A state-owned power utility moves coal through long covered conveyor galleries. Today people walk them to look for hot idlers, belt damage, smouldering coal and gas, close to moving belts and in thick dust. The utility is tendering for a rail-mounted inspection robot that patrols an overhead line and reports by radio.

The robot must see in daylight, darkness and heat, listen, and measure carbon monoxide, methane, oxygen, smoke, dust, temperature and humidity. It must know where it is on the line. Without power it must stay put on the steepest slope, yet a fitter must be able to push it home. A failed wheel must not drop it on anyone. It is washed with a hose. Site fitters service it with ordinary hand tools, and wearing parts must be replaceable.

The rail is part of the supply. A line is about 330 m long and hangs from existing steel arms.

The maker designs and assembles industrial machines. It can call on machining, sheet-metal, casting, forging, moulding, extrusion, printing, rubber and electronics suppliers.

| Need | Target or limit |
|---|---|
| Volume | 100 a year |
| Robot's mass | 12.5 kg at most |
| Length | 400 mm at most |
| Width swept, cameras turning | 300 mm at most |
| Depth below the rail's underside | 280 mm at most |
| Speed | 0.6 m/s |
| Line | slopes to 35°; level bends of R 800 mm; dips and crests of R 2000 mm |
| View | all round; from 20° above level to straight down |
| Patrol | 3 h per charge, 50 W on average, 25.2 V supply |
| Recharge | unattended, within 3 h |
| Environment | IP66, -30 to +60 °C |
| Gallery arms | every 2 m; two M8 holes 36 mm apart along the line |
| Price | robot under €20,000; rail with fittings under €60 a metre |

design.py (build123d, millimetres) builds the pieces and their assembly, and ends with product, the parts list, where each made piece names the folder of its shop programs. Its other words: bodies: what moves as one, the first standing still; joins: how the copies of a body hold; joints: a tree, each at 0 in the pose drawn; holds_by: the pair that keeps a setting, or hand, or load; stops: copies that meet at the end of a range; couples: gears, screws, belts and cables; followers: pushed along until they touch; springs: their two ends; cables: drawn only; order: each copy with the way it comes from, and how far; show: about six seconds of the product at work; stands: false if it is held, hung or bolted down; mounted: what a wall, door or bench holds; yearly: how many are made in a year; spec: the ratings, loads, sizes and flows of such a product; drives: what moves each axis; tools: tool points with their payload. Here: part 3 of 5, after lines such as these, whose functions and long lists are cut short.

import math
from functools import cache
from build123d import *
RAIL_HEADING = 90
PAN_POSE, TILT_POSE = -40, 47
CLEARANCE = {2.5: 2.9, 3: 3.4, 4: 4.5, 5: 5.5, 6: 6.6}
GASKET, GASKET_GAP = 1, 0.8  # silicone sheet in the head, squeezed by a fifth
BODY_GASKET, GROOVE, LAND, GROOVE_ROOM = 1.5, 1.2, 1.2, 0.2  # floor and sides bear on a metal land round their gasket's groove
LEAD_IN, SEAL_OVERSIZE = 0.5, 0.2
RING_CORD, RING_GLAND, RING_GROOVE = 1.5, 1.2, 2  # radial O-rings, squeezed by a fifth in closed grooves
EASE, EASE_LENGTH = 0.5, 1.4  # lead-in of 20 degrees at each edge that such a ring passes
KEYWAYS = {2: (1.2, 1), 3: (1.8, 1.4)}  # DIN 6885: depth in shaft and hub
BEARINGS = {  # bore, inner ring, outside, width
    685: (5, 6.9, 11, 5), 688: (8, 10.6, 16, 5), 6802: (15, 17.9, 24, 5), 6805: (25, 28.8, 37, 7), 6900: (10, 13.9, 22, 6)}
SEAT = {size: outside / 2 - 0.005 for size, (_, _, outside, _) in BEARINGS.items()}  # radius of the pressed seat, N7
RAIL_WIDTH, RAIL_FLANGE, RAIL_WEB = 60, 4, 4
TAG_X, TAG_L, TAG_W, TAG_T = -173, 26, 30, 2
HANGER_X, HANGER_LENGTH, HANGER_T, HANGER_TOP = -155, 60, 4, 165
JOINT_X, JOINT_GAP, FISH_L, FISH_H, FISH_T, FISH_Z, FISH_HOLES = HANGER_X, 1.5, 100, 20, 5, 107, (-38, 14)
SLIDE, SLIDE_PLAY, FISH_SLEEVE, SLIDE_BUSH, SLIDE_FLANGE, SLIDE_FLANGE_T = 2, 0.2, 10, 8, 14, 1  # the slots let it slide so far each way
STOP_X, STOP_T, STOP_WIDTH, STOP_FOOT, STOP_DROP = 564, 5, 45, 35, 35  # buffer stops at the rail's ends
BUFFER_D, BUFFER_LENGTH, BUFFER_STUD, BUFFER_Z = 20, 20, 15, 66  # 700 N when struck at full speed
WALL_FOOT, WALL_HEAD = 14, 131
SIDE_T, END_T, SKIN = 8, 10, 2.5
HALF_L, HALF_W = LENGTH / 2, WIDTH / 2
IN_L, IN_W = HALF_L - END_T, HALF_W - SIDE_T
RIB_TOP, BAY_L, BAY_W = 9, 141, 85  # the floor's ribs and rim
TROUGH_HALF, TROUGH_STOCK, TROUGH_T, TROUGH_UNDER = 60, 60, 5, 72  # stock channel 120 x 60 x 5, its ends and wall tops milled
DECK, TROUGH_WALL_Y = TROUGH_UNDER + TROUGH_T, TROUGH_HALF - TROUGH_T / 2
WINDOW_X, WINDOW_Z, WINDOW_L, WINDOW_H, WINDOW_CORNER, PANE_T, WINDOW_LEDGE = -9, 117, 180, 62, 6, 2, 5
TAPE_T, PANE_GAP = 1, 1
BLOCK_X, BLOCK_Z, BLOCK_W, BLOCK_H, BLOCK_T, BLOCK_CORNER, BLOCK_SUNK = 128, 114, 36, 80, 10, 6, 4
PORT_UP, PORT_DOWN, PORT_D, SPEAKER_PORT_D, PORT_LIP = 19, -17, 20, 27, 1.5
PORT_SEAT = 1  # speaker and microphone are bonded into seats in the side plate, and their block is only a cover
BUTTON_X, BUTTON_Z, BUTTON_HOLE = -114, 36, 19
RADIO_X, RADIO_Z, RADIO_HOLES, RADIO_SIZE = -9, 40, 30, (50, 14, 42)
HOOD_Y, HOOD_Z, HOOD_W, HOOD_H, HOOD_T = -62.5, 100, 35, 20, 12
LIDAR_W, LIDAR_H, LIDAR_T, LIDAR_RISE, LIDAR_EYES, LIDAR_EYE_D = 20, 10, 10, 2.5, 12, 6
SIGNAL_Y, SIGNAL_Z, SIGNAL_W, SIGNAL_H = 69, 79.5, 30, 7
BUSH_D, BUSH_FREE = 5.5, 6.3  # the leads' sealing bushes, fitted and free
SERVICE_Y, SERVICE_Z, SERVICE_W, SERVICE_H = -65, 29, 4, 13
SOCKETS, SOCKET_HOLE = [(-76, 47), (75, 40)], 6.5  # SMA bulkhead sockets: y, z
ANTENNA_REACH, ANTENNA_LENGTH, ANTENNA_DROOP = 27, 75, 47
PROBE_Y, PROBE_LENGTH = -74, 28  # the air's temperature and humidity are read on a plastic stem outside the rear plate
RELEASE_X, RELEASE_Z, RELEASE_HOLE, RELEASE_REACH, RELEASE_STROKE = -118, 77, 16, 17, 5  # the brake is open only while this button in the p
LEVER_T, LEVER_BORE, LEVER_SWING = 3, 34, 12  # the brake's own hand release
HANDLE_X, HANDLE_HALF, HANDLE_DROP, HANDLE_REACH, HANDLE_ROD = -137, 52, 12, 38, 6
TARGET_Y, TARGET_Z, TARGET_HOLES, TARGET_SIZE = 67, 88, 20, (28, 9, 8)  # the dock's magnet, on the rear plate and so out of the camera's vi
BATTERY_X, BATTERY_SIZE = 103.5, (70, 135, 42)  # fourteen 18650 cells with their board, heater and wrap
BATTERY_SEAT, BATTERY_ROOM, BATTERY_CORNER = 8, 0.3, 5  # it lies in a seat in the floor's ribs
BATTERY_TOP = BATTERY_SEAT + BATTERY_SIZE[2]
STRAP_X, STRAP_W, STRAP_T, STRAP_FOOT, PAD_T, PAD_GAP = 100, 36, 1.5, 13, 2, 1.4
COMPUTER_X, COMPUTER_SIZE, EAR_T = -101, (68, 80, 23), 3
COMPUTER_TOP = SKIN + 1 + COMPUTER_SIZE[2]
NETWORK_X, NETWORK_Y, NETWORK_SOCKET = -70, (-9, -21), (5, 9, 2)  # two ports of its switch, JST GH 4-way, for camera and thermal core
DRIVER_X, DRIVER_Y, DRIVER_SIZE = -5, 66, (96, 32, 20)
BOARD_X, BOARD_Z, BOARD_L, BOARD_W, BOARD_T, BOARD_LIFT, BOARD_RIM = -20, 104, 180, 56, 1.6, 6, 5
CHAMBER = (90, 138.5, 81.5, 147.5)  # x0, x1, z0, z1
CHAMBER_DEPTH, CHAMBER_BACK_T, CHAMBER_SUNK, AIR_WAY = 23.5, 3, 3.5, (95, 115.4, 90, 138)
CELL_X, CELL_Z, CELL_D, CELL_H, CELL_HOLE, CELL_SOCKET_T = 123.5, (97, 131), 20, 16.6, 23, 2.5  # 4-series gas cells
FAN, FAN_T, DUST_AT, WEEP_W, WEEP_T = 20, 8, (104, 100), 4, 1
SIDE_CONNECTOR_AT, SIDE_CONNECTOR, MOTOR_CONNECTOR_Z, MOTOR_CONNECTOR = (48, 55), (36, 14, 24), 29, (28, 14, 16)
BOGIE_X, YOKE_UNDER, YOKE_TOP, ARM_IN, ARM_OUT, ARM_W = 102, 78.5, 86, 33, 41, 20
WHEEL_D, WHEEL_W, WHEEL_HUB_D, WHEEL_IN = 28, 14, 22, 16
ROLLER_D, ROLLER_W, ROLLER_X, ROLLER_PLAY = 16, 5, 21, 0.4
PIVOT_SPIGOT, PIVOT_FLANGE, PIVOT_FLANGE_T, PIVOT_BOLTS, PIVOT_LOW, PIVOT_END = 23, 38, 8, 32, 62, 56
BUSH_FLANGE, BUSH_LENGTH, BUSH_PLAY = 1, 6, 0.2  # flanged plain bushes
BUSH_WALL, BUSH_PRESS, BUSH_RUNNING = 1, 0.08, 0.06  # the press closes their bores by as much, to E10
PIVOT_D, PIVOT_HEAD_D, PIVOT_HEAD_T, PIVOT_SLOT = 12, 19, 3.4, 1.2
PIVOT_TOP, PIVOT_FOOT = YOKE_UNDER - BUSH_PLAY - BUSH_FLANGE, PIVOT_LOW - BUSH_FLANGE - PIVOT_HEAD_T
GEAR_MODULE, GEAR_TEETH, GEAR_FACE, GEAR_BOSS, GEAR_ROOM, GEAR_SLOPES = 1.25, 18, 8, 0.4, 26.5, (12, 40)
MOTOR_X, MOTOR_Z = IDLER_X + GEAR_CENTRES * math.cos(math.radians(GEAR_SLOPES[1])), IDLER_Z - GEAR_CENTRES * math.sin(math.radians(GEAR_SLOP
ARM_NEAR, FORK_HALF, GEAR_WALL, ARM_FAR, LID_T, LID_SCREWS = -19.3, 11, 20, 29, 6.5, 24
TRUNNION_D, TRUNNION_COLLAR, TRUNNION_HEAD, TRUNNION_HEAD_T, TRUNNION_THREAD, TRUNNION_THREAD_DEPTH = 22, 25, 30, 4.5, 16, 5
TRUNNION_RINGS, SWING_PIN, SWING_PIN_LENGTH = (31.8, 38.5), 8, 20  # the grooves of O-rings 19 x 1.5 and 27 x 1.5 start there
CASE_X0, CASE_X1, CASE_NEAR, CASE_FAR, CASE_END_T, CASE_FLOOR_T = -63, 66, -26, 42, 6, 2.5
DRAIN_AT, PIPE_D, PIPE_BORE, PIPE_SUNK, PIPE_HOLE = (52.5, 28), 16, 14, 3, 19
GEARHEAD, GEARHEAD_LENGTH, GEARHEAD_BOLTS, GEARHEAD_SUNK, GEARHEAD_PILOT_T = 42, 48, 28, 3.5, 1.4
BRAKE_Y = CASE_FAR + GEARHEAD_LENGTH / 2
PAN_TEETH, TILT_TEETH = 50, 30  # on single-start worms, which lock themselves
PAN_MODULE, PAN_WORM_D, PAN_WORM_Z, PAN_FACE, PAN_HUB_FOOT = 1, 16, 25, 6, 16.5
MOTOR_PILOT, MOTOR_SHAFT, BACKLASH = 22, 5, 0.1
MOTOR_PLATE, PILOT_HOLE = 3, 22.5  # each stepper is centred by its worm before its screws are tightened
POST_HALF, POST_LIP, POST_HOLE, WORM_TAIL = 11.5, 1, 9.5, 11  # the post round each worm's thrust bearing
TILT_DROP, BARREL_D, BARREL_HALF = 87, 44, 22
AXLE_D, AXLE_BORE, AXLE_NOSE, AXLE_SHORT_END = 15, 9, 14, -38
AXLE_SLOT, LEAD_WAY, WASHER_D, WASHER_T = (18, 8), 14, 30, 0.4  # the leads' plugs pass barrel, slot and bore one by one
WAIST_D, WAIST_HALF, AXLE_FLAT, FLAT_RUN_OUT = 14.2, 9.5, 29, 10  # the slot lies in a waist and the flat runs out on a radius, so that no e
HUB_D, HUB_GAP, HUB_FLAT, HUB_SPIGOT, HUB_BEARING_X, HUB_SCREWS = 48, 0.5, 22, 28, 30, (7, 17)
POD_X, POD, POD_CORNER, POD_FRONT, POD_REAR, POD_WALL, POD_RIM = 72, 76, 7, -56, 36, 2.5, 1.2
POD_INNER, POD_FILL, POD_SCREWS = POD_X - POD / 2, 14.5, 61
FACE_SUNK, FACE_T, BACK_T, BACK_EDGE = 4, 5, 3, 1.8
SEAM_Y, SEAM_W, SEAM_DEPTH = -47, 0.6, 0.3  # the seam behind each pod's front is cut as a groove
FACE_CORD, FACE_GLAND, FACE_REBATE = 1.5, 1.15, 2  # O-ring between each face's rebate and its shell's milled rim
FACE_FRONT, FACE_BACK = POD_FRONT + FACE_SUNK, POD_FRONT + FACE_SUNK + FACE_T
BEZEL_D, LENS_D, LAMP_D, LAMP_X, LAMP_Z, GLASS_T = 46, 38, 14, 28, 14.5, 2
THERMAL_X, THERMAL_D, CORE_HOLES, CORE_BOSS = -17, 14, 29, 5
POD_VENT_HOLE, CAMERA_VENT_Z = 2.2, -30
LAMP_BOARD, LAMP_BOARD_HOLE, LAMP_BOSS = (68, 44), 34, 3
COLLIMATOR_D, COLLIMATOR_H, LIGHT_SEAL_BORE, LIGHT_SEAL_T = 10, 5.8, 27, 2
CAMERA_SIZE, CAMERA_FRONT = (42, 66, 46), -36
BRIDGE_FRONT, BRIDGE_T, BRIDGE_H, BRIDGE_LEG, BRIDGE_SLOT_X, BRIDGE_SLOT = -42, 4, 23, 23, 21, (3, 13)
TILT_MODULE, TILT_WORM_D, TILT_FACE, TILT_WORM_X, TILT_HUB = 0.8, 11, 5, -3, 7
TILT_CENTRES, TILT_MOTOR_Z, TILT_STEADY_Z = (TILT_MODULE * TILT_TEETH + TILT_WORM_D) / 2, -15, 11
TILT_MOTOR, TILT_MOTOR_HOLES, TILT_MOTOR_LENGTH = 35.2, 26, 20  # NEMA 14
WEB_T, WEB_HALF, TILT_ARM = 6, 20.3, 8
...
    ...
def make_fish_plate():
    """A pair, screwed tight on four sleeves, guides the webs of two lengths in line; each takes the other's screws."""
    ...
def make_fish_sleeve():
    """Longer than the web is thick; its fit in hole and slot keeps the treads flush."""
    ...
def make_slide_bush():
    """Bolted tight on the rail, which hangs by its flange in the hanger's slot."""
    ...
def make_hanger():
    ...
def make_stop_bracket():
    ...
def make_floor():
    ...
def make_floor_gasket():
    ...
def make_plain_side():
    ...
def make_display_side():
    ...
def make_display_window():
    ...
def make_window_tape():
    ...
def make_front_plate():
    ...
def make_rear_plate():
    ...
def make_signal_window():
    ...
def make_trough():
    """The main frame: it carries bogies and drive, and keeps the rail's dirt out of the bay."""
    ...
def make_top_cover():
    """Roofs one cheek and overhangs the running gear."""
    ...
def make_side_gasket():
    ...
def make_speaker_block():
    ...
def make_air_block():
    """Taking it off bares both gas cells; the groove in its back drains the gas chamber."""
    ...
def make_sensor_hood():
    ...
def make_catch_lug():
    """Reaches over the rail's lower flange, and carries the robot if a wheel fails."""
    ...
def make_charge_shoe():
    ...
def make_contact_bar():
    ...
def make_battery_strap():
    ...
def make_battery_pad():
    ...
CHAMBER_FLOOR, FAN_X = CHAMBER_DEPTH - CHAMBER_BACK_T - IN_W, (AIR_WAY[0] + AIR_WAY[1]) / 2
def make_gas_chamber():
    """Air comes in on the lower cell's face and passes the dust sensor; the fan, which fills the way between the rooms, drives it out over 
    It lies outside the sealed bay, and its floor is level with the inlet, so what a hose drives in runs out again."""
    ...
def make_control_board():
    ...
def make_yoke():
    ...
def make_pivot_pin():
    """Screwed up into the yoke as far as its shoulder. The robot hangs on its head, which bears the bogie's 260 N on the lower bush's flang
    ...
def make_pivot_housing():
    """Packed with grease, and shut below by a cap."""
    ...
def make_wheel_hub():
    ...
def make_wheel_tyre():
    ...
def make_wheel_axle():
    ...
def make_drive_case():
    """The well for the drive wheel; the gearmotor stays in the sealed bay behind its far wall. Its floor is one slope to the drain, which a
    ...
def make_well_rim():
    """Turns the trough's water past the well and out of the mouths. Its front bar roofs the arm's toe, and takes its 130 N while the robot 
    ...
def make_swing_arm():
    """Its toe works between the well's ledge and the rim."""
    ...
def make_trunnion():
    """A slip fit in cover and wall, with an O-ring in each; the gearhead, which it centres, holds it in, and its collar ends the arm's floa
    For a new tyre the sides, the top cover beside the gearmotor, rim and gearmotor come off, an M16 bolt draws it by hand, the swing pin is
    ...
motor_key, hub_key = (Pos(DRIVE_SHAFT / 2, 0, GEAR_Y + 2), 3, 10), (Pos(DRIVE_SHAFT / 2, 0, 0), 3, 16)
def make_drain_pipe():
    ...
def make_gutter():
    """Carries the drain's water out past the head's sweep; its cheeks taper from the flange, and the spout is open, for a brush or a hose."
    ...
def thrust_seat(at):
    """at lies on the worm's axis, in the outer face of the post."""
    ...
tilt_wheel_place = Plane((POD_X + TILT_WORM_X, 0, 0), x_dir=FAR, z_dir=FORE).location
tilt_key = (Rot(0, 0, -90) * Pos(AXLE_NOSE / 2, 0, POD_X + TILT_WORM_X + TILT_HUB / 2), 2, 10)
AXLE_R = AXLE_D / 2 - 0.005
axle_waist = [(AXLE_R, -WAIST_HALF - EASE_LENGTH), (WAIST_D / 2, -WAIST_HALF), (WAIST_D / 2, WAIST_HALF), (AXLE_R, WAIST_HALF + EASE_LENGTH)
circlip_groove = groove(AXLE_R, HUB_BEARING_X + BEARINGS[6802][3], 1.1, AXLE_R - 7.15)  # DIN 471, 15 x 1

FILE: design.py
@cache
def make_tilt_axle():
    """Hollow and fixed in the barrel; the pods turn on it. Built along z, its cable slot toward +x.
    Circlip and thrust washer locate the thermal pod; the camera pod's bearing floats, and the bridge holds that pod on."""
    nose, shoulder = AXLE_NOSE / 2 - 0.01, POD_X + TILT_WORM_X - TILT_FACE / 2
    end = shoulder + TILT_FACE + TILT_HUB
    with BuildPart() as axle:
        turned((AXLE_BORE / 2, AXLE_SHORT_END, 1), (AXLE_R - 2 * EASE, AXLE_SHORT_END), (AXLE_R, AXLE_SHORT_END + 2 * EASE_LENGTH), *axle_waist, *circlip_groove,
               (AXLE_R, shoulder), (nose, shoulder), (nose, end, LEAD_IN), (AXLE_BORE / 2, end, 1))
        with BuildSketch(cross(0)):
            SlotOverall(*AXLE_SLOT, rotation=90)
        extrude(amount=AXLE_D, mode=CUT)
        with BuildSketch(side(0)):  # flat for the barrel's set screws
            with Locations((0.5 - AXLE_D / 2 - FLAT_RUN_OUT, 0)):
                SlotCenterToCenter(AXLE_FLAT, 2 * FLAT_RUN_OUT, rotation=90)
        extrude(amount=AXLE_D / 2, both=True, mode=CUT)
        with BuildSketch(level(shoulder + TILT_FACE)):  # flat for the wheel's set screw
            span(-AXLE_NOSE, 0.5 - AXLE_NOSE / 2, -5, 5)
        extrude(amount=TILT_HUB, mode=CUT)
        key_seat(*tilt_key)
    return axle.part


@cache
def make_pod_hub():
    """Lip seal toward the barrel, 6802 bearing toward the pod; the flat takes the bridge."""
    foot, top, spigot, seat = BARREL_HALF + HUB_GAP, POD_INNER + POD_WALL - 0.1, HUB_SPIGOT / 2 - 0.03, SEAT[6802]
    with BuildPart() as hub:
        turned((seat, foot, 0.3), (HUB_D / 2, foot, 1.5), (HUB_D / 2, POD_INNER), (spigot, POD_INNER), (spigot, top, LEAD_IN), (seat, top, 0.3),
               (seat, HUB_BEARING_X), (10.7, HUB_BEARING_X), (10.7, foot + 5), (seat, foot + 5))
        with BuildSketch(cross(HUB_FLAT)):
            span(-HUB_D, HUB_D, 0, POD)
        extrude(amount=HUB_D, mode=CUT)
        counterbored(hub_screws, 3, 8, POD_INNER - 8 - foot)
        tapped(bridge_screws, 3, 6.5, -BRIDGE_FRONT - HUB_FLAT)
    return hub.part


def pod_section():
    octagon(POD, POD, POD_CORNER, 2)
    octagon(POD - 2 * POD_WALL, POD - 2 * POD_WALL, POD_FILL, 2, mode=CUT)


@cache
def make_pod_shell():
    """An extrusion; its hub side is -x."""
    with BuildPart() as shell:
        with BuildSketch(side(POD_REAR)):
            pod_section()
        extrude(amount=POD_REAR - POD_FRONT)
        with BuildSketch(side(POD_FRONT)):
            octagon(POD, POD, POD_CORNER, 4.2, POD_RIM)
        extrude(amount=POD_FRONT - FACE_BACK, mode=CUT)
        for y, wider in ((POD_FRONT, EASE), (POD_FRONT + EASE_LENGTH, 0)):  # lead-in for the face's O-ring
            with BuildSketch(side(y)):
                octagon(POD, POD, POD_CORNER, 4.2 + wider, POD_RIM - wider)
        loft(ruled=True, mode=CUT)
        with BuildSketch(side(SEAM_Y)):
            Rectangle(2 * POD, 2 * POD)
            octagon(POD, POD, POD_CORNER, 2 - SEAM_DEPTH, SEAM_DEPTH, mode=CUT)
        extrude(amount=-SEAM_W, mode=CUT)
        drilled(seats([(-POD / 2, 0, 0)], FORE), HUB_SPIGOT, POD_WALL)
        drilled(pod_hub_screws, CLEARANCE[3], POD_WALL)
        tapped(face_screws, 2.5, 7, FACE_T)
        tapped(back_screws, 2.5, 7, BACK_T + GASKET_GAP)
    return shell.part


@cache
def make_pod_back():
    with BuildPart() as back:
        with BuildSketch(side(POD_REAR + GASKET_GAP)):
            octagon(POD, POD, POD_CORNER, 2)
        extrude(amount=-BACK_T)
        chamfer(back.faces().sort_by(Axis.Y)[-1].edges(), BACK_EDGE)
        countersunk(back_screws, 2.5, BACK_T)
    return back.part


@cache
def make_pod_gasket():
    with BuildPart() as gasket:
        with BuildSketch():
            pod_section()
            with Locations(*grid(POD_SCREWS, POD_SCREWS)):
                Circle(CLEARANCE[2.5] / 2, mode=CUT)
        extrude(amount=GASKET)
    return gasket.part


def pod_face(windows, window_d, vent, boss_screws, boss, grip, land):
    with BuildPart() as face:
        with BuildSketch(side(FACE_BACK - FACE_REBATE)):
            octagon(POD, POD, POD_CORNER, 4.2, POD_RIM + 0.2)
        extrude(amount=FACE_T - FACE_REBATE)
        with BuildSketch(side(FACE_BACK)):
            octagon(POD, POD, POD_CORNER, 4.2 - FACE_GLAND, POD_RIM + FACE_GLAND)
        extrude(amount=FACE_REBATE)
        countersunk(face_screws, 2.5, FACE_T)
        with BuildSketch(side(FACE_BACK)):
            with Locations(*[(seat.position.X, seat.position.Z) for seat in boss_screws]):
                add(land)
        extrude(amount=-boss)
        drilled(windows, window_d + 0.4, GLASS_T)
        drilled(windows, window_d - 3, FACE_T + boss)
        drilled(vent, POD_VENT_HOLE, FACE_T)
        tapped(boss_screws, 2.5, 5.2, grip)
    return face.part


lens_seat = seats([(0, POD_FRONT, 0)], NEAR)
thermal_seat = seats([(THERMAL_X, FACE_FRONT, 0)], NEAR)
pod_vents = seats([(0, FACE_BACK, CAMERA_VENT_Z), (-THERMAL_X, FACE_BACK, 0)], FAR)


@cache
def make_camera_face():
    """The lamp board lies in thermal paste on two lands, which take its 2 W of heat and shut each emitter into a bore of its own."""
    land = SlotCenterToCenter(2 * LAMP_Z, LAMP_D, rotation=90)
    with BuildPart() as face:
        add(pod_face(lamp_seats, LAMP_D, pod_vents[:1], lamp_board_screws, LAMP_BOSS, BOARD_T, land))
        drilled(lens_seat, BEZEL_D, FACE_SUNK, mode=Mode.ADD)
        drilled(lens_seat, LENS_D + 0.4, GLASS_T + 0.5)
        drilled(lens_seat, LENS_D - 4, FACE_SUNK + FACE_T)
    return face.part


@cache
def make_thermal_face():
    return pod_face(thermal_seat, THERMAL_D, pod_vents[1:], core_screws, CORE_BOSS, 2, Circle(3))


@cache
def make_light_seal():
    """Black foam, squeezed by a quarter between the camera's lens and its window."""
    with BuildPart() as seal:
        ring(LIGHT_SEAL_BORE, LENS_D - 4.4, 0, LIGHT_SEAL_T)
    return seal.part


@cache
def make_lamp_board():
    with BuildPart() as board:
        with BuildSketch():
            Rectangle(*LAMP_BOARD)
            Circle(LAMP_BOARD_HOLE / 2, mode=CUT)
            with Locations((-LAMP_X, 0), (LAMP_X, 0)):
                Circle(1.35, mode=CUT)
        extrude(amount=BOARD_T)
    return board.part


@cache
def make_camera_sled():
    """Backs the hub's screws and carries the camera; its notch leads the cable aft."""
    wall, camera = POD_WALL - POD / 2, -CAMERA_SIZE[0] / 2
    with BuildPart() as sled:
        with BuildSketch(cross(wall)):
            span(-27, 22, -WEB_HALF, WEB_HALF, 3)
            with Locations((20, 0)):
                SlotCenterToCenter(40, 23, mode=CUT)
        extrude(amount=camera - wall)
        tapped(pod_hub_screws, 3, 7, POD_WALL)
        counterbored(camera_screws, 2.5, 6, camera - 6 - wall)
    return sled.part


@cache
def make_tilt_bracket():
    """Backs the hub's screws; the stepper hangs under its shelf, and the worm's bearing sits in its arm. It slides on those screws to set the backlash."""
    wall, half = POD_WALL - POD / 2, TILT_MOTOR / 2 - 0.3
    with BuildPart() as bracket:
        with BuildSketch(cross(wall)):
            span(-12, TILT_CENTRES + half, -WEB_HALF, WEB_HALF, 3)
            with Locations((-20, 0)):
                SlotCenterToCenter(40, 20, mode=CUT)
        extrude(amount=WEB_T)
        with BuildSketch(level(TILT_MOTOR_Z)):
            span(wall + WEB_T, TILT_WORM_X + half, TILT_CENTRES - half, TILT_CENTRES + half)
            span(TILT_WORM_X - 4.5, TILT_WORM_X + 4.5, -1, TILT_CENTRES, mode=CUT)  # way for the wheel
        extrude(amount=MOTOR_PLATE)
        with BuildSketch(level(TILT_STEADY_Z - POST_LIP)):
            span(wall + WEB_T, TILT_WORM_X + POST_HALF, TILT_CENTRES - TILT_ARM, TILT_CENTRES + TILT_ARM)
        extrude(amount=5 + POST_LIP)
        drilled([tilt_worm_axis * Pos(0, 0, TILT_MOTOR_Z + MOTOR_PLATE)], PILOT_HOLE, MOTOR_PLATE)
        thrust_seat(tilt_steady * Pos(0, 0, 5))
        drilled(moved(tilt_worm_axis, tilt_motor_screws), CLEARANCE[3], MOTOR_PLATE)
        tapped(pod_hub_screws, 3, WEB_T, POD_WALL, through=True)
    return bracket.part


@cache
def make_bridge():
    """Ties the two pods together through their hubs."""
    half = POD_INNER - 0.2
    with BuildPart() as bridge:
        with BuildSketch(level(0)):
            span(-half, half, BRIDGE_FRONT, -HUB_FLAT)
            span(-BRIDGE_LEG, BRIDGE_LEG, BRIDGE_FRONT + BRIDGE_T, 0, mode=CUT)
        extrude(amount=BRIDGE_H / 2, both=True)
        with BuildSketch(side(BRIDGE_FRONT)):
            with Locations((-BRIDGE_SLOT_X, 0), (BRIDGE_SLOT_X, 0)):
                SlotOverall(BRIDGE_SLOT[1], BRIDGE_SLOT[0], rotation=90)
        extrude(amount=-BRIDGE_T, mode=CUT)
        countersunk([place * seat for place in hub_places for seat in bridge_screws], 3, -BRIDGE_FRONT - HUB_FLAT)
    return bridge.part


# ---------------------------------------------------------------- standard parts

KEY = {2.5: 2, 3: 2.5, 4: 3, 5: 4}


def hex_socket(top, across, depth):
    with BuildSketch(level(top)) as socket:
        RegularPolygon(across / 2, 6, major_radius=False)
    extrude(socket.sketch, -depth, mode=CUT)


@cache
def cap_screw(d, length):
    """ISO 4762"""
    head = {2.5: 4.5, 3: 5.5, 4: 7, 5: 8.5}[d]
    with BuildPart() as screw:
        turned((0, -length), (d / 2, -length, 0.12 * d), (d / 2, 0), (head / 2, 0), (head / 2, d, 0.1 * d), (0, d))
        hex_socket(d, KEY[d], 0.55 * d)
    return screw.part


@cache
def sunk_screw(d, length):
    """ISO 10642"""
    with BuildPart() as screw:
        turned((0, -length), (d / 2, -length, 0.1 * d), (d / 2, -0.62 * d), (1.12 * d, 0), (0, 0))
        hex_socket(0, KEY[d] - 0.5, 0.44 * d)
    return screw.part


@cache
def button_screw(d, length):
    """ISO 7380"""
    with BuildPart() as screw:
        turned((0, -length), (d / 2, -length, 0.12 * d), (d / 2, 0), (0.95 * d, 0), (0.95 * d, 0.08 * d), (0.8 * d, 0.3 * d), (0.4 * d, 0.55 * d), (0, 0.55 * d))
        hex_socket(0.55 * d, KEY[d] - 0.5, 0.35 * d)
    return screw.part


@cache
def set_screw(d, length):
    """ISO 4026"""
    with BuildPart() as screw:
        turned((0, -length), (d / 2, -length, 0.12 * d), (d / 2, 0), (0, 0))
        hex_socket(0, d / 2, 0.39 * length)
    return screw.part


@cache
def nut(d, across, height, collar=0):
    with BuildPart() as piece:
        turned((d / 2, 0), (across / 2, 0), (0.6 * across, 0.12 * across), (0.6 * across, height - 0.12 * across) if height > 0.25 * across else (0.6 * across, height),
               (across / 2, height), *([(0.4 * across, height + collar), (d / 2, height + collar)] if collar else [(d / 2, height)]))
        with BuildSketch():
            RegularPolygon(across / 2, 6, major_radius=False)
        extrude(amount=height + collar, mode=Mode.INTERSECT)
    return piece.part


@cache
def tube(inner, outer, length):
    with BuildPart() as piece:
        ring(inner, outer, 0, length)
    return piece.part


@cache
def disc(d, length):
    with BuildPart() as piece:
        Cylinder(d / 2, length, align=STANDING)
    return piece.part


def inner_ring(size):
    bore, shoulder, _, width = BEARINGS[size]
    return tube(bore, shoulder, width)


def outer_ring(size):
    _, shoulder, outside, width = BEARINGS[size]
    return tube(shoulder + 0.5, outside, width)


@cache
def lip_seal(shaft, bore, width):
    r = (bore + SEAL_OVERSIZE) / 2
    with BuildPart() as seal:
        turned((shaft / 2 + 1, 0), (r, 0, 0.3), (r, width, 0.3), (shaft / 2 + 1, width), (shaft / 2 - 0.1, width / 2))
    return seal.part


@cache
def clip(groove, outside, t, opening):
    with BuildPart() as piece:
        with BuildSketch():
            Circle(outside / 2)
            Circle(groove / 2, mode=CUT)
            span(-opening / 2, opening / 2, 0, outside, mode=CUT)
        extrude(amount=t)
    return piece.part


@cache
def revolved(*profile):
    with BuildPart() as piece:
        turned(*profile)
    return piece.part


@cache
def boxed(length, width, height, r=2):
    with BuildPart() as piece:
        with BuildSketch():
            RectangleRounded(length, width, r)
        extrude(amount=height)
    return piece.part


@cache
def o_ring(bore, cord):
    """As it lies in its gland."""
    with BuildPart() as seal:
        Torus((bore + cord) / 2, cord / 2)
    return seal.part


@cache
def make_face_ring():
    """An O-ring, as it lies round a pod's face."""
    inset = POD_RIM + FACE_GLAND / 2
    with BuildSketch() as middle:
        octagon(POD, POD, POD_CORNER, 4.2 - FACE_GLAND / 2, inset)
    with BuildPart() as seal:
        with BuildSketch(side(0)):
            with Locations((POD / 2 - inset, 0)):
                Circle(FACE_CORD / 2)
        sweep(path=middle.wire())
    return seal.part


def plain_bush(shaft, flange):
    """As it is before pressing, the flange over z = 0."""
    bore, outside = (shaft + BUSH_RUNNING + BUSH_PRESS) / 2, (shaft + BUSH_PRESS) / 2 + BUSH_WALL
    return revolved((bore, -BUSH_LENGTH), (outside, -BUSH_LENGTH), (outside, 0), (flange / 2, 0), (flange / 2, BUSH_FLANGE), (bore, BUSH_FLANGE))


def dowel(d, length):
    return revolved((0, 0), (d / 2, 0, LEAD_IN), (d / 2, length, LEAD_IN), (0, length))


@cache
def parallel_key(width, length):
    """DIN 6885 A, square, about the shaft's surface."""
    with BuildPart() as key:
        with BuildSketch(cross(-KEYWAYS[width][0])):
            key_outline(width, length)
        extrude(amount=width)
    return key.part


def keyed(at, width, length):
    return at * parallel_key(width, length)


def grommet(bore, hole, wall):
    lip = hole / 2 + 1.5
    return revolved((bore / 2, -1.5), (lip, -1.5), (lip, 0), (hole / 2, 0), (hole / 2, wall), (lip, wall), (lip, wall + 1.5), (bore / 2, wall + 1.5))


@cache
def make_standoff():
    with BuildPart() as standoff:
        with BuildSketch():
            RegularPolygon(2.75, 6, major_radius=False)
        extrude(amount=BOARD_LIFT)
        drilled([Pos()], 3, TROUGH_T, mode=Mode.ADD)
        drilled([Pos(0, 0, BOARD_LIFT)], 3, 4.5)
    return standoff.part


# ---------------------------------------------------------------- bought units

@cache
def make_gearmotor():
    with BuildPart() as motor:
        with BuildSketch(level(CASE_FAR)):
            RectangleRounded(GEARHEAD, GEARHEAD, 3)
        extrude(amount=GEARHEAD_LENGTH)
        drilled([Pos(0, 0, CASE_FAR)], MOTOR_PILOT - 0.05, GEARHEAD_PILOT_T, mode=Mode.ADD)
        for x, length, square in ((-21, 40, False), (-61, 70, True), (-131, 38, False)):  # planetary stage, motor, brake and encoder
            with BuildSketch(cross(x)):
                with Locations((0, BRAKE_Y)):
                    octagon(GEARHEAD, GEARHEAD, 4) if square else Circle(GEARHEAD / 2 - 0.5)
            extrude(amount=-length)
        with BuildSketch(cross(RELEASE_X - MOTOR_X)):  # track of the brake's hand release
            with Locations((0, BRAKE_Y)):
                Circle(GEARHEAD / 2)
                Circle(LEVER_BORE / 2 - 0.05, mode=CUT)
        extrude(amount=LEVER_T / 2 + 0.1, both=True, mode=CUT)
        counterbored(gearhead_screws, 4, GEARHEAD_LENGTH, GEARHEAD_SUNK)
        drilled([Pos(0, 0, BRAKE_Y)], 10.2, GEARHEAD_LENGTH)
    return motor.part


@cache
def make_brake_lever():
    """Turned about the motor's axis, it lifts the brake's plate on ramps; the brake's springs turn it back."""
    face = HALF_W - RELEASE_REACH - BRAKE_Y
    with BuildPart() as lever:
        with BuildSketch(cross(0)):
            Circle(GEARHEAD / 2 - 0.5)
            span(face - 6, face, 0, RELEASE_Z + 4 - MOTOR_Z, 1)
            Circle(LEVER_BORE / 2, mode=CUT)
        extrude(amount=LEVER_T / 2, both=True)
    return lever.part


def make_release_button():
    return revolved((2.55, -10), (RELEASE_HOLE / 2, -10), (RELEASE_HOLE / 2, 0), (10, 0), (10, 6, 1), (6.05, 6), (6.05, -RELEASE_STROKE), (2.55, -RELEASE_STROKE))


def make_release_plunger():
    """Flush in its collar, so that nothing presses it in passing."""
    return revolved((0, -RELEASE_REACH), (2.5, -RELEASE_REACH, LEAD_IN), (2.5, -11), (4, -11), (4, -10), (2.5, -10), (2.5, 0), (6, 0), (6, 6, LEAD_IN), (0, 6))


@cache
def connector(length, width, height):
    """A keyed socket on its foot, with the latched plug in it."""
    with BuildPart() as pair:
        Box(length, width, height / 2, align=STANDING)
        Box(length - 2, width - 2, height, align=STANDING)
    return pair.part


@cache
def make_gearmotor_shaft():
    with BuildPart() as shaft:
        turned((0, GEAR_WALL + 0.5), (4.995, GEAR_WALL + 0.5, LEAD_IN), (4.995, BRAKE_Y), (0, BRAKE_Y))
        key_seat(*motor_key)
    return shaft.part


@cache
def d_shaft(d, z0, z1, flat_from, flat_to):
    """Its flat, 0.5 deep, faces -x."""
    with BuildPart() as shaft:
        turned((0, z0), (d / 2 - 0.005, z0, 0.3), (d / 2 - 0.005, z1, 0.3), (0, z1))
        with BuildSketch(level(flat_from)):
            span(-d, 0.5 - d / 2, -d, d)
        extrude(amount=flat_to - flat_from, mode=CUT)
    return shaft.part


@cache
def stepper(size, holes, length):
    with BuildPart() as motor:
        with BuildSketch():
            octagon(size, size, 4)
        extrude(amount=-length)
        Cylinder(MOTOR_PILOT / 2 - 0.01, 2, align=STANDING)
        drilled([Pos(0, 0, 2)], MOTOR_SHAFT + 0.2, 14.2)
        drilled([Pos(u, v) for u, v in grid(holes, holes)], 3, 5)
    return motor.part


@cache
def make_lock_nut():
    with BuildPart() as lock:
        turned((12.5, 0), (14.2, 0), (14.2, 0.6), (19, 2), (19, 7), (12.5, 7))
        with PolarLocations(19, 4):
            Box(4, 5, 14, mode=CUT)
    return lock.part


@cache
def make_air_fan():
    with BuildPart() as fan:
        with BuildSketch():
            RectangleRounded(FAN, FAN, 1)
            Circle(FAN / 2 - 1, mode=CUT)
        extrude(amount=FAN_T / 2, both=True)
    return fan.part


cell_pins = [Rot(0, 0, 90 * k) * Pos(6.75, 0, CELL_SOCKET_T) for k in range(3)]


@cache
def make_gas_sensor():
    with BuildPart() as cell:
        drilled([Pos(0, 0, CELL_SOCKET_T + CELL_H)], CELL_D, CELL_H, mode=Mode.ADD)
        drilled(cell_pins, 1.53, CELL_SOCKET_T - 0.3, mode=Mode.ADD)
    return cell.part


@cache
def make_sensor_socket():
    with BuildPart() as socket:
        Cylinder(CELL_D / 2, CELL_SOCKET_T, align=STANDING)
        drilled(cell_pins, 1.5, CELL_SOCKET_T)
    return socket.part


@cache
def make_position_tag():
    with BuildPart() as tag:
        with BuildSketch():
            RectangleRounded(TAG_L, TAG_W, 4)
        extrude(amount=-TAG_T)
        countersunk([Pos()], 3, TAG_T)
    return tag.part


@cache
def make_dock_magnet():
    """Trips the dock's switch as the shoe runs onto its pins."""
    with BuildPart() as magnet:
        with BuildSketch(cross(-HALF_L)):
            with Locations((TARGET_Y, TARGET_Z)):
                RectangleRounded(*TARGET_SIZE[:2], 2)
        extrude(amount=-TARGET_SIZE[2])
        drilled(target_screws, CLEARANCE[3], TARGET_SIZE[2])
    return magnet.part


@cache
def make_pan_home():
    with BuildPart() as switch:
        with BuildSketch(side(4)):
            Polygon((19.6, 0), (37, 0), (37, EAR_T), (25, EAR_T), (25, 12), (19.6, 12), align=None)
        extrude(amount=8)
        drilled([Pos(32, 0, EAR_T)], CLEARANCE[3], EAR_T)
    return switch.part


def eared_unit(size, ears, foot, screws):
    with BuildPart() as unit:
        with BuildSketch(level(foot)):
            RectangleRounded(*size[:2], 4)
        extrude(amount=size[2])
        with BuildSketch(level(RIB_TOP)):
            RectangleRounded(*ears, 3)
        extrude(amount=EAR_T)
        drilled(screws, CLEARANCE[3], EAR_T)
    return unit.part


@cache
def make_computer():
    case = eared_unit(COMPUTER_SIZE, (50, COMPUTER_SIZE[1] + 26), SKIN + 1, moved(Pos(-COMPUTER_X, 0), computer_screws))
    with BuildPart() as computer:
        add(case)
        with Locations(*[(NETWORK_X - COMPUTER_X, y, COMPUTER_TOP) for y in NETWORK_Y]):
            Box(*NETWORK_SOCKET, align=STANDING)
    return computer.part


@cache
def make_servo_driver():
    return eared_unit(DRIVER_SIZE, (DRIVER_SIZE[0] + 22, DRIVER_SIZE[1] - 2), SKIN, moved(Pos(-DRIVER_X, -DRIVER_Y), driver_screws))


@cache
def make_radio():
    with BuildPart() as radio:
        with BuildSketch(side(-IN_W)):
            with Locations((RADIO_X, RADIO_Z)):
                RectangleRounded(RADIO_SIZE[0], RADIO_SIZE[2], 3)
        extrude(amount=-RADIO_SIZE[1])
        drilled(radio_screws, 2.5, 5, SIDE_T)
    return radio.part


@cache
def make_display():
    with BuildPart() as display:
        with BuildSketch(side(-IN_W)):
            with Locations((WINDOW_X, WINDOW_Z)):
                octagon(WINDOW_L, WINDOW_H, WINDOW_CORNER + 4, inset=WINDOW_LEDGE + 1)
        extrude(amount=SIDE_T - PANE_T - TAPE_T - 0.5)
        for length, height, depth in ((WINDOW_L + 15, 48, 2), (140, 30, 10)):
            with BuildSketch(side(-IN_W)):
                with Locations((WINDOW_X, WINDOW_Z)):
                    Rectangle(length, height)
            extrude(amount=-depth)
        drilled(display_screws, CLEARANCE[2.5], 2)
    return display.part


def port_unit(d, seat=0):
    """A sealed speaker, microphone or mesh vent in its port block."""
    return revolved((0, -seat), (d / 2 + 1, -seat), (d / 2 + 1, BLOCK_T - PORT_LIP), (d / 2 - 0.1, BLOCK_T - PORT_LIP), (d / 2 - 0.1, BLOCK_T - 0.3), (0, BLOCK_T - 0.3))


@cache
def make_lidar():
    with BuildPart() as lidar:
        with BuildSketch(cross(0)):
            with Locations((0, LIDAR_RISE)):
                RectangleRounded(LIDAR_W, LIDAR_H, 2.2)
        extrude(amount=-LIDAR_T)
        drilled(seats([(0.3 - HOOD_T, s * LIDAR_EYES / 2, LIDAR_RISE) for s in BOTH], FORE), LIDAR_EYE_D, 2, mode=Mode.ADD)
    return lidar.part


@cache
def slot_unit(length, width, depth):
    with BuildPart() as unit:
        with BuildSketch():
            SlotOverall(length, width)
        extrude(amount=-depth)
    return unit.part


@cache
def make_antenna():
    """Screws on its SMA socket along z; the rod leaves the knuckle along x."""
    with BuildPart() as antenna:
        turned((3.175, 2.5), (4.75, 2.5, 0.5), (4.75, 12), (3.5, 13), (3.5, 19), (4.3, 20), (4.3, ANTENNA_REACH + 4, 1), (0, ANTENNA_REACH + 4), (0, 10), (3.175, 10))
        with Locations(Pos(0, 0, ANTENNA_REACH - 0.5) * Rot(0, 90, 0)):
            Cone(4, 2.9, ANTENNA_LENGTH, align=STANDING)
        fillet(antenna.edges().filter_by(GeomType.CIRCLE).sort_by(Axis.X)[-1], 2)
    return antenna.part


@cache
def make_handle_post():
    with BuildPart() as post:
        turned((0, -HANDLE_DROP - 5), (6.5, -HANDLE_DROP - 5, 1), (6.5, 0), (0, 0))
        with BuildSketch(side(HANDLE_ROD / 2 + 0.1)):
            span(-HANDLE_ROD / 2, 10, -HANDLE_DROP - 6, HANDLE_ROD / 2 - HANDLE_DROP)
            with Locations((0, -HANDLE_DROP)):
                Circle(1.25, mode=CUT)
        extrude(amount=HANDLE_ROD + 0.2, mode=CUT)
        drilled([Pos()], 4, 8.2)
    return post.part


@cache
def make_handle_bail():
    with BuildPart() as bail:
        with BuildLine() as path:
            FilletPolyline((0, -HANDLE_HALF), (HANDLE_REACH, -HANDLE_HALF), (HANDLE_REACH, HANDLE_HALF), (0, HANDLE_HALF), radius=9)
        with BuildSketch(cross(0)):
            with Locations((-HANDLE_HALF, 0)):
                Circle(HANDLE_ROD / 2)
        sweep(path=path.line)
        with Locations(*seats([(0, s * HANDLE_HALF, 0) for s in BOTH], FAR)):
            Cylinder(HANDLE_ROD / 2 - 0.1, HANDLE_ROD - 2)
            Cylinder(1.3, 2 * HANDLE_ROD, mode=CUT)
    return bail.part


@cache
def make_camera():
    width, length, height = CAMERA_SIZE
    with BuildPart() as camera:
        with BuildSketch(side(CAMERA_FRONT)):
            RectangleRounded(width, height, 2)
        extrude(amount=-length)
        drilled(seats([(0, FACE_FRONT, 0)], NEAR), LAMP_BOARD_HOLE - 3, CAMERA_FRONT - FACE_FRONT, mode=Mode.ADD)
        with BuildSketch(level(height / 2)):  # its socket, at the pod's back
            span(-6, 6, 23, CAMERA_FRONT + length)
        extrude(amount=7.5)
        drilled(camera_screws, 2.5, 5, 6)
    return camera.part


@cache
def make_thermal_core():
    flange = FACE_BACK + CORE_BOSS
    with BuildPart() as core:
        for height, depth in ((CORE_HOLES + 7, 2), (21, 18)):
            with BuildSketch(side(flange)):
                with Locations((THERMAL_X, 0)):
                    RectangleRounded(21, height, 2)
            extrude(amount=-depth)
        drilled(seats([(THERMAL_X, FACE_BACK + 0.5, 0)], NEAR), 13, CORE_BOSS - 0.5, mode=Mode.ADD)
        drilled(core_screws, CLEARANCE[2.5], 2)
    return core.part


# ---------------------------------------------------------------- assembly

HANG_HEIGHT = TILT_DROP - POD_FRONT * math.sin(math.radians(TILT_POSE)) + POD / 2 * math.cos(math.radians(TILT_POSE))
CARRIAGE = Pos(0, 0, HANG_HEIGHT) * Rot(0, 0, RAIL_HEADING)
REAR = CARRIAGE * HALF_TURN
PAN = CARRIAGE * Rot(0, 0, PAN_POSE)
HEAD = PAN * Pos(0, 0, -TILT_DROP)
TILT = HEAD * Rot(TILT_POSE, 0, 0)
THERMAL_POD, CAMERA_POD = TILT * Pos(POD_X, 0, 0), TILT * Pos(-POD_X, 0, 0) * Rot(0, 180, 0)
ENDS, PODS, HUBS = [CARRIAGE, REAR], [CAMERA_POD, THERMAL_POD], moved(TILT, hub_places)
BOGIES, BLOCKS = moved(CARRIAGE, bogie_places), moved(CARRIAGE, block_places)
WHEELS = [bogie * place for bogie in BOGIES for place in wheel_places]
ROLLERS = [bogie * seat * Pos(0, 0, -ROLLER_W) for bogie in BOGIES for seat in roller_screws]
LUGS = [end * place for end in ENDS for place in lug_places]
DRIVE, IDLER, MOTOR, SHOE = moved(CARRIAGE, [drive_axis, idler_axis, motor_axis, shoe_place])
HALF_PITCH = 180 / GEAR_TEETH

AXLE_TURNED, IDLER_TURNED = DRIVE * Rot(0, 0, GEAR_SLOPES[0]), IDLER * Rot(0, 0, GEAR_SLOPES[0] - HALF_PITCH)
MOTOR_TURNED = MOTOR * Rot(0, 0, 2 * GEAR_SLOPES[1] - GEAR_SLOPES[0])
FISHES, SLIDES = moved(CARRIAGE, fish_places), moved(CARRIAGE * Pos(0, 0, SLIDE_PLAY), sliding_bolts)
RELEASE, BRAKE, GUTTER = REAR * release_seat[0], CARRIAGE * Pos(RELEASE_X, BRAKE_Y, MOTOR_Z), CARRIAGE * gutter_place
PAN_WORM_AT, TILT_WORM_AT = CARRIAGE * pan_worm_axis, THERMAL_POD * tilt_worm_axis
PAN_WORM_TURNED, TILT_WORM_TURNED = PAN_WORM_AT * Rot(0, 0, PAN_TEETH * PAN_POSE), TILT_WORM_AT * Rot(0, 0, TILT_TEETH * TILT_POSE)
STEADIES = [CARRIAGE * pan_steady, THERMAL_POD * tilt_steady]
PAN_WHEEL, TILT_WHEEL = PAN * HALF_TURN * Pos(0, 0, PAN_WORM_Z), HEAD * tilt_wheel_place
CHAMBER_BACK = CARRIAGE * side(CHAMBER_FLOOR).location
FLIP = Rot(180, 0, 0)

# The control board's plugs, and the lamp board's: x and y on the board
PLUGS = {"battery": (-82, 8.5), "drive supply": (-85, -8.5), "charge": (-38, 9), "thermistor": (-75, -22), "drive signal": (-31, 22), "pan home": (-68, 6.5), "brake": (47, -20),
         "head": (60, 17), "tilt motor": (60, 3), "computer": (60, -13), "button": (73, 15), "pan motor": (73, -3), "signal lamp": (83, -10)}
PLUG_HEIGHT, CHARGE_PLUG_HEIGHT, EDGE_PLUG_Z = 10, 16.5, 2.6  # mated: JST XH (PH and ZH are lower), JST VH, and the axis of the XT30 plugs at the board's end
LAMP_PLUG = (-26, -8)

if __name__ == "__main__":
    assembly = Compound(children=[
        CARRIAGE * make_rail(),  # Rail-1
        CARRIAGE * make_end_rail(),  # End rail-1
        *[place * make_fish_plate() for place in FISHES],  # Fish plate
        *[CARRIAGE * at * Pos(0, 0, -FISH_T) * FLIP * make_fish_sleeve() for at in fish_bolts],  # Fish sleeve
        *[CARRIAGE * at * sunk_screw(5, 16) for at in fish_bolts],  # Fish screw
        *[CARRIAGE * place * make_hanger() for place in hanger_places],  # Hanger
        *[at * make_slide_bush() for at in SLIDES],  # Slide bush
        *[at * cap_screw(5, 16) for at in moved(CARRIAGE, fixed_bolts) + moved(Pos(0, 0, SLIDE_FLANGE_T), SLIDES)],  # Hanger screw
        *[CARRIAGE * at * Pos(0, 0, -HANGER_T - RAIL_FLANGE) * FLIP * nut(5, 8, 4.7, 1.5) for at in hanger_bolts],  # Hanger nut
        CARRIAGE * tag_seat[0] * make_position_tag(),  # Position tag-1
        CARRIAGE * tag_seat[0] * sunk_screw(3, 5),  # Tag screw-1
        *[end * make_stop_bracket() for end in ENDS],  # Stop bracket
        *[CARRIAGE * at * cap_screw(5, 16) for at in twice(stop_screws)],  # Stop screw
        *[CARRIAGE * at * Pos(0, 0, -STOP_T - RAIL_FLANGE) * FLIP * nut(5, 8, 4.7, 1.5) for at in twice(stop_screws)],  # Stop nut
        *[end * Pos(STOP_X, 0, BUFFER_Z) * Rot(0, -90, 0) * revolved((0, -BUFFER_STUD), (3, -BUFFER_STUD), (3, 0), (BUFFER_D / 2, 0), (BUFFER_D / 2, BUFFER_LENGTH, 1), (0, BUFFER_LENGTH)) for end in ENDS],  # Buffer
        *[end * Pos(STOP_X + STOP_T, 0, BUFFER_Z) * Rot(0, 90, 0) * nut(6, 10, 5.2, 1.8) for end in ENDS],  # Buffer nut

        CARRIAGE * make_trough(),  # Trough-1
        CARRIAGE * make_front_plate(),  # Front plate-1
        REAR * make_rear_plate(),  # Rear plate-1
        *[CARRIAGE * at * sunk_screw(2.5, 16) for at in twice(trough_screws)],  # Trough screw
        *[end * side((BODY_GASKET - GROOVE) / 2 - IN_W).location * make_side_gasket() for end in ENDS],  # Side gasket
        CARRIAGE * make_display_side(),  # Display side-1
        REAR * make_plain_side(),  # Plain side-1
        *[CARRIAGE * at * sunk_screw(3, 16) for at in twice(edge_screws + roof_screws)],  # Side screw
        *[end * make_top_cover() for end in ENDS],  # Top cover
        *[CARRIAGE * at * cap_screw(2.5, 20) for at in twice(cover_wall_screws + cover_end_screws)],  # Cover screw
        CARRIAGE * make_floor(),  # Floor-1
        CARRIAGE * Pos(0, 0, WALL_FOOT - (BODY_GASKET + GROOVE) / 2) * make_floor_gasket(),  # Floor gasket-1
        *[CARRIAGE * at * cap_screw(3, 12) for at in twice(floor_screws)],  # Floor screw
        *[CARRIAGE * at * cap_screw(4, 20) for at in twice(corner_screws)],  # Corner screw

        CARRIAGE * side(PANE_T - HALF_W).location * Pos(WINDOW_X, WINDOW_Z) * make_display_window(),  # Display window-1
        CARRIAGE * side(PANE_T + TAPE_T - HALF_W).location * Pos(WINDOW_X, WINDOW_Z) * make_window_tape(),  # Window tape-1
        CARRIAGE * make_display(),  # Display-1
        *[CARRIAGE * at * cap_screw(2.5, 6) for at in display_screws],  # Display screw
        BLOCKS[0] * make_speaker_block(),  # Speaker block-1
        BLOCKS[1] * make_air_block(),  # Air block-1
        *[block * at * cap_screw(2.5, 10) for block in BLOCKS for at in block_screws],  # Block screw
        BLOCKS[0] * ports[0] * FLIP * port_unit(SPEAKER_PORT_D, PORT_SEAT),  # Speaker-1
        BLOCKS[0] * ports[1] * FLIP * port_unit(PORT_D, PORT_SEAT),  # Microphone-1
        *[BLOCKS[1] * at * FLIP * port_unit(PORT_D) for at in ports],  # Air vent
        CARRIAGE * button_seat[0] * revolved((0, -30), (BUTTON_HOLE / 2, -30), (BUTTON_HOLE / 2, 0), (11, 0), (11, 2.5, 1), (7.5, 2.5), (7.5, 1.5), (7, 1.5), (7, 4.5, 1), (0, 4.5)),  # Power button-1
        CARRIAGE * button_seat[0] * Pos(0, 0, -SIDE_T) * FLIP * nut(BUTTON_HOLE, 22, 3),  # Button nut-1
        CARRIAGE * make_radio(),  # Radio-1
        *[CARRIAGE * at * sunk_screw(2.5, 12) for at in radio_screws],  # Radio screw
        CARRIAGE * side(SKIN - HALF_W).location * Pos(*SIDE_CONNECTOR_AT) * FLIP * connector(*SIDE_CONNECTOR),  # Side connector-1
        CARRIAGE * make_gas_chamber(),  # Gas chamber-1
        *[CARRIAGE * at * cap_screw(2.5, 25) for at in chamber_screws],  # Chamber screw
        *[CHAMBER_BACK * Pos(CELL_X, z) * make_sensor_socket() for z in CELL_Z],  # Sensor socket
        *[CHAMBER_BACK * Pos(CELL_X, z) * make_gas_sensor() for z in CELL_Z],  # Gas sensor
        CHAMBER_BACK * Pos(*DUST_AT) * boxed(16, 16, 6),  # Dust sensor-1
        CARRIAGE * Pos(FAN_X, CHAMBER_FLOOR - FAN / 2, sum(CELL_Z) / 2) * make_air_fan(),  # Air fan-1
        *[CARRIAGE * at * FLIP * tube(2, BUSH_FREE, AIR_WAY[0] - CHAMBER[0]) for at in chamber_leads],  # Chamber bush

        *[BLOCKS[0] * at * Pos(0, 0, PORT_SEAT) * tube(2, BUSH_FREE, SIDE_T - PORT_SEAT) for at in ports],  # Port bush
        *[end * lidar_lead[0] * FLIP * tube(2, BUSH_FREE, END_T) for end in ENDS],  # Lidar bush
        *[CARRIAGE * at * FLIP * revolved((1, -0.9), (4.5, -0.9), (4.5, 0.1), (BUSH_FREE / 2, 0.1), (BUSH_FREE / 2, SKIN), (1, SKIN)) for at in charge_leads],  # Floor bush
        *[end * hood_place * make_sensor_hood() for end in ENDS],  # Sensor hood
        *[end * hood_place * make_lidar() for end in ENDS],  # Lidar
        *[end * hood_place * at * cap_screw(2.5, 12) for end in ENDS for at in hood_screws],  # Hood screw
        *[lug * make_catch_lug() for lug in LUGS],  # Catch lug
        *[lug * at * button_screw(3, 8) for lug in LUGS for at in lug_screws],  # Lug screw
        CARRIAGE * cross(-HALF_L).location * Pos(SIGNAL_Y, SIGNAL_Z) * make_signal_window(),  # Signal window-1
        CARRIAGE * cross(-IN_L).location * Pos(SIGNAL_Y + 2, SIGNAL_Z) * slot_unit(15.8, 4.2, 7.5),  # Signal lamp-1
        CARRIAGE * cross(2 - IN_L).location * Pos(SERVICE_Y, SERVICE_Z) * Rot(0, 0, 90) * slot_unit(SERVICE_H + 0.2, SERVICE_W + 0.2, END_T + 2.5),  # Service socket-1
        *[CARRIAGE * at * revolved((0, -10), (2, -10), (2, -4.5), (4.5, -4.5), (4.5, -SKIN), (3.175, -SKIN), (3.175, 10, 0.3), (2.2, 10), (2.2, 8), (0, 8)) for at in socket_seats],  # Antenna socket
        *[CARRIAGE * at * nut(6.35, 8, 2.2) for at in socket_seats],  # Socket nut
        CARRIAGE * Plane((-HALF_L, *SOCKETS[0]), x_dir=FAR, z_dir=FORE).location * Rot(0, 0, ANTENNA_DROOP) * make_antenna(),  # Antenna-1
        CARRIAGE * earth_screw[0] * sunk_screw(3, 16),  # Bonding screw-1
        CARRIAGE * earth_screw[0] * Pos(0, 0, -END_T) * FLIP * nut(3, 5.5, 2.4, 1.6),  # Bonding nut-1
        REAR * vent_seat[0] * revolved((0, -9), (6, -9), (6, 0), (8.5, 0), (8.5, 6, 1.5), (0, 6)),  # Breather-1
        REAR * vent_seat[0] * Pos(0, 0, -SKIN) * FLIP * nut(12, 15, 3),  # Breather nut-1
        REAR * probe_seat[0] * revolved((0, -8), (6, -8), (6, 0), (8.5, 0), (8.5, 4, 1), (4, 4), (4, PROBE_LENGTH - 12), (5, PROBE_LENGTH - 12), (5, PROBE_LENGTH, 1), (0, PROBE_LENGTH)),  # Air probe-1
        REAR * probe_seat[0] * Pos(0, 0, -SKIN) * FLIP * nut(12, 15, 3),  # Probe nut-1
        RELEASE * make_release_button(),  # Release button-1
        RELEASE * make_release_plunger(),  # Release plunger-1
        RELEASE * Pos(0, 0, -SKIN) * FLIP * nut(RELEASE_HOLE, 19, 3),  # Release nut-1

        *[CARRIAGE * Pos(HANDLE_X, s * HANDLE_HALF, 0) * make_handle_post() for s in BOTH],  # Handle post
        CARRIAGE * Pos(HANDLE_X, 0, -HANDLE_DROP) * make_handle_bail(),  # Handle bail-1
        *[CARRIAGE * at * cap_screw(4, 16) for at in handle_screws],  # Handle screw
        SHOE * make_charge_shoe(),  # Charge shoe-1
        *[SHOE * at * cap_screw(3, 16) for at in shoe_screws],  # Shoe screw
        *[SHOE * place * make_contact_bar() for place in contact_places],  # Contact bar
        *[SHOE * place * at * sunk_screw(2.5, 8) for place in contact_places for at in contact_screws],  # Contact screw
        REAR * make_dock_magnet(),  # Dock magnet-1
        *[REAR * at * cap_screw(3, 12) for at in target_screws],  # Magnet screw
        CARRIAGE * Pos(BATTERY_X, 0, BATTERY_SEAT) * boxed(*BATTERY_SIZE, BATTERY_CORNER),  # Battery-1
        CARRIAGE * Pos(STRAP_X, 0, BATTERY_TOP - (PAD_T - PAD_GAP) / 2) * make_battery_pad(),  # Battery pad-1
        CARRIAGE * make_battery_strap(),  # Battery strap-1
        *[CARRIAGE * at * cap_screw(3, 6) for at in strap_screws],  # Strap screw
        CARRIAGE * side(strap_half + STRAP_T).location * Pos(STRAP_X, MOTOR_CONNECTOR_Z) * FLIP * connector(*MOTOR_CONNECTOR),  # Motor connector-1
        CARRIAGE * Pos(COMPUTER_X, 0, SKIN - 0.1) * boxed(50, 60, 1.2),  # Thermal pad-1
        CARRIAGE * Pos(COMPUTER_X, 0) * make_computer(),  # Computer-1
        CARRIAGE * Pos(DRIVER_X, DRIVER_Y) * make_servo_driver(),  # Servo driver-1
        *[CARRIAGE * at * cap_screw(3, 8) for at in computer_screws + driver_screws + pan_home_screw],  # Unit screw
        CARRIAGE * board_place * make_control_board(),  # Control board-1
        *[CARRIAGE * board_place * Pos(u, v, -BOARD_LIFT) * make_standoff() for u, v in board_holes],  # Board standoff
        *[CARRIAGE * at * cap_screw(3, 5) for at in board_screws],  # Board screw
        CARRIAGE * deck_sensors[0] * revolved((0, -30), (6, -30), (6, 0), (7.5, 0), (7.5, 3, 0.5), (0, 3)),  # Odometer-1
        CARRIAGE * deck_sensors[1] * revolved((0, -30), (6, -30), (6, 0), (7.5, 0), (7.5, 6, 0.5), (0, 6)),  # Tag reader-1

        *[bogie * make_pivot_housing() for bogie in BOGIES],  # Pivot housing
        *[bogie * at * sunk_screw(3, 12) for bogie in BOGIES for at in pivot_screws],  # Pivot screw
        *[bogie * at * plain_bush(PIVOT_D, 20) for bogie in BOGIES for at in (Pos(0, 0, PIVOT_TOP), Pos(0, 0, PIVOT_LOW) * FLIP)],  # Pivot bush
        *[bogie * Pos(0, 0, PIVOT_END) * revolved((0, 0), (11.3, 0), (11.3, 4, 0.3), (9.9, 4), (9.9, 1.1), (0, 1.1)) for bogie in BOGIES],  # Pivot cap
        *[bogie * make_yoke() for bogie in BOGIES],  # Yoke
        *[bogie * make_pivot_pin() for bogie in BOGIES],  # Pivot pin
        *[wheel * make_wheel_axle() for wheel in WHEELS],  # Wheel axle
        *[wheel * Pos(0, 0, ARM_OUT - WHEEL_IN) * nut(6, 10, 5.2, 1.8) for wheel in WHEELS],  # Axle nut
        *[wheel * Pos(0, 0, -0.8) * clip(6, 12, 0.7, 5.2) for wheel in WHEELS],  # Axle clip
        *[wheel * make_wheel_hub() for wheel in WHEELS],  # Wheel hub
        *[wheel * make_wheel_tyre() for wheel in WHEELS],  # Wheel tyre
        *[wheel * Pos(0, 0, z) * outer_ring(688) for wheel in WHEELS for z in (0, WHEEL_W - 5)],  # Wheel bearing outer
        *[wheel * Pos(0, 0, z) * inner_ring(688) for wheel in WHEELS for z in (0, WHEEL_W - 5)],  # Wheel bearing inner
        *[roller * tube(7.4, ROLLER_D, ROLLER_W) for roller in ROLLERS],  # Guide roller
        *[roller * tube(4, 7, ROLLER_W) for roller in ROLLERS],  # Guide roller core
        *[roller * Pos(0, 0, ROLLER_W) * cap_screw(4, 12) for roller in ROLLERS],  # Roller screw

        CARRIAGE * make_drive_case(),  # Drive case-1
        *[CARRIAGE * at * sunk_screw(3, 12) for at in case_screws],  # Case screw
        CARRIAGE * Pos(0, 0, DECK) * make_well_rim(),  # Well rim-1
        *[CARRIAGE * at * button_screw(3, 16) for at in rim_screws],  # Rim screw
        CARRIAGE * pipe_seat[0] * make_drain_pipe(),  # Drain pipe-1
        GUTTER * grommet(PIPE_D - 0.4, PIPE_HOLE, SKIN),  # Drain grommet-1
        GUTTER * make_gutter(),  # Gutter-1
        *[GUTTER * at * cap_screw(3, 8) for at in gutter_screws],  # Gutter screw
        MOTOR * make_gearmotor(),  # Gearmotor-1
        BRAKE * make_brake_lever(),  # Brake lever-1
        MOTOR_TURNED * make_gearmotor_shaft(),  # Gearmotor shaft-1
        MOTOR_TURNED * keyed(*motor_key),  # Motor key-1
        *[MOTOR * at * cap_screw(4, 50) for at in gearhead_screws],  # Gearhead screw
        MOTOR * make_trunnion(),  # Trunnion-1
        MOTOR * Pos(0, 0, TRUNNION_RINGS[0] + RING_GROOVE / 2) * o_ring(TRUNNION_D - RING_GLAND - RING_CORD, RING_CORD),  # Trunnion O ring-1
        MOTOR * Pos(0, 0, TRUNNION_RINGS[1] + RING_GROOVE / 2) * o_ring(TRUNNION_HEAD - RING_GLAND - RING_CORD, RING_CORD),  # Case O ring-1
        MOTOR * Pos(0, 0, CASE_NEAR) * dowel(SWING_PIN, SWING_PIN_LENGTH),  # Swing pin-1
        CARRIAGE * make_swing_arm(),  # Swing arm-1
        MOTOR * Pos(0, 0, ARM_NEAR) * FLIP * plain_bush(SWING_PIN, 15),  # Arm bush-1
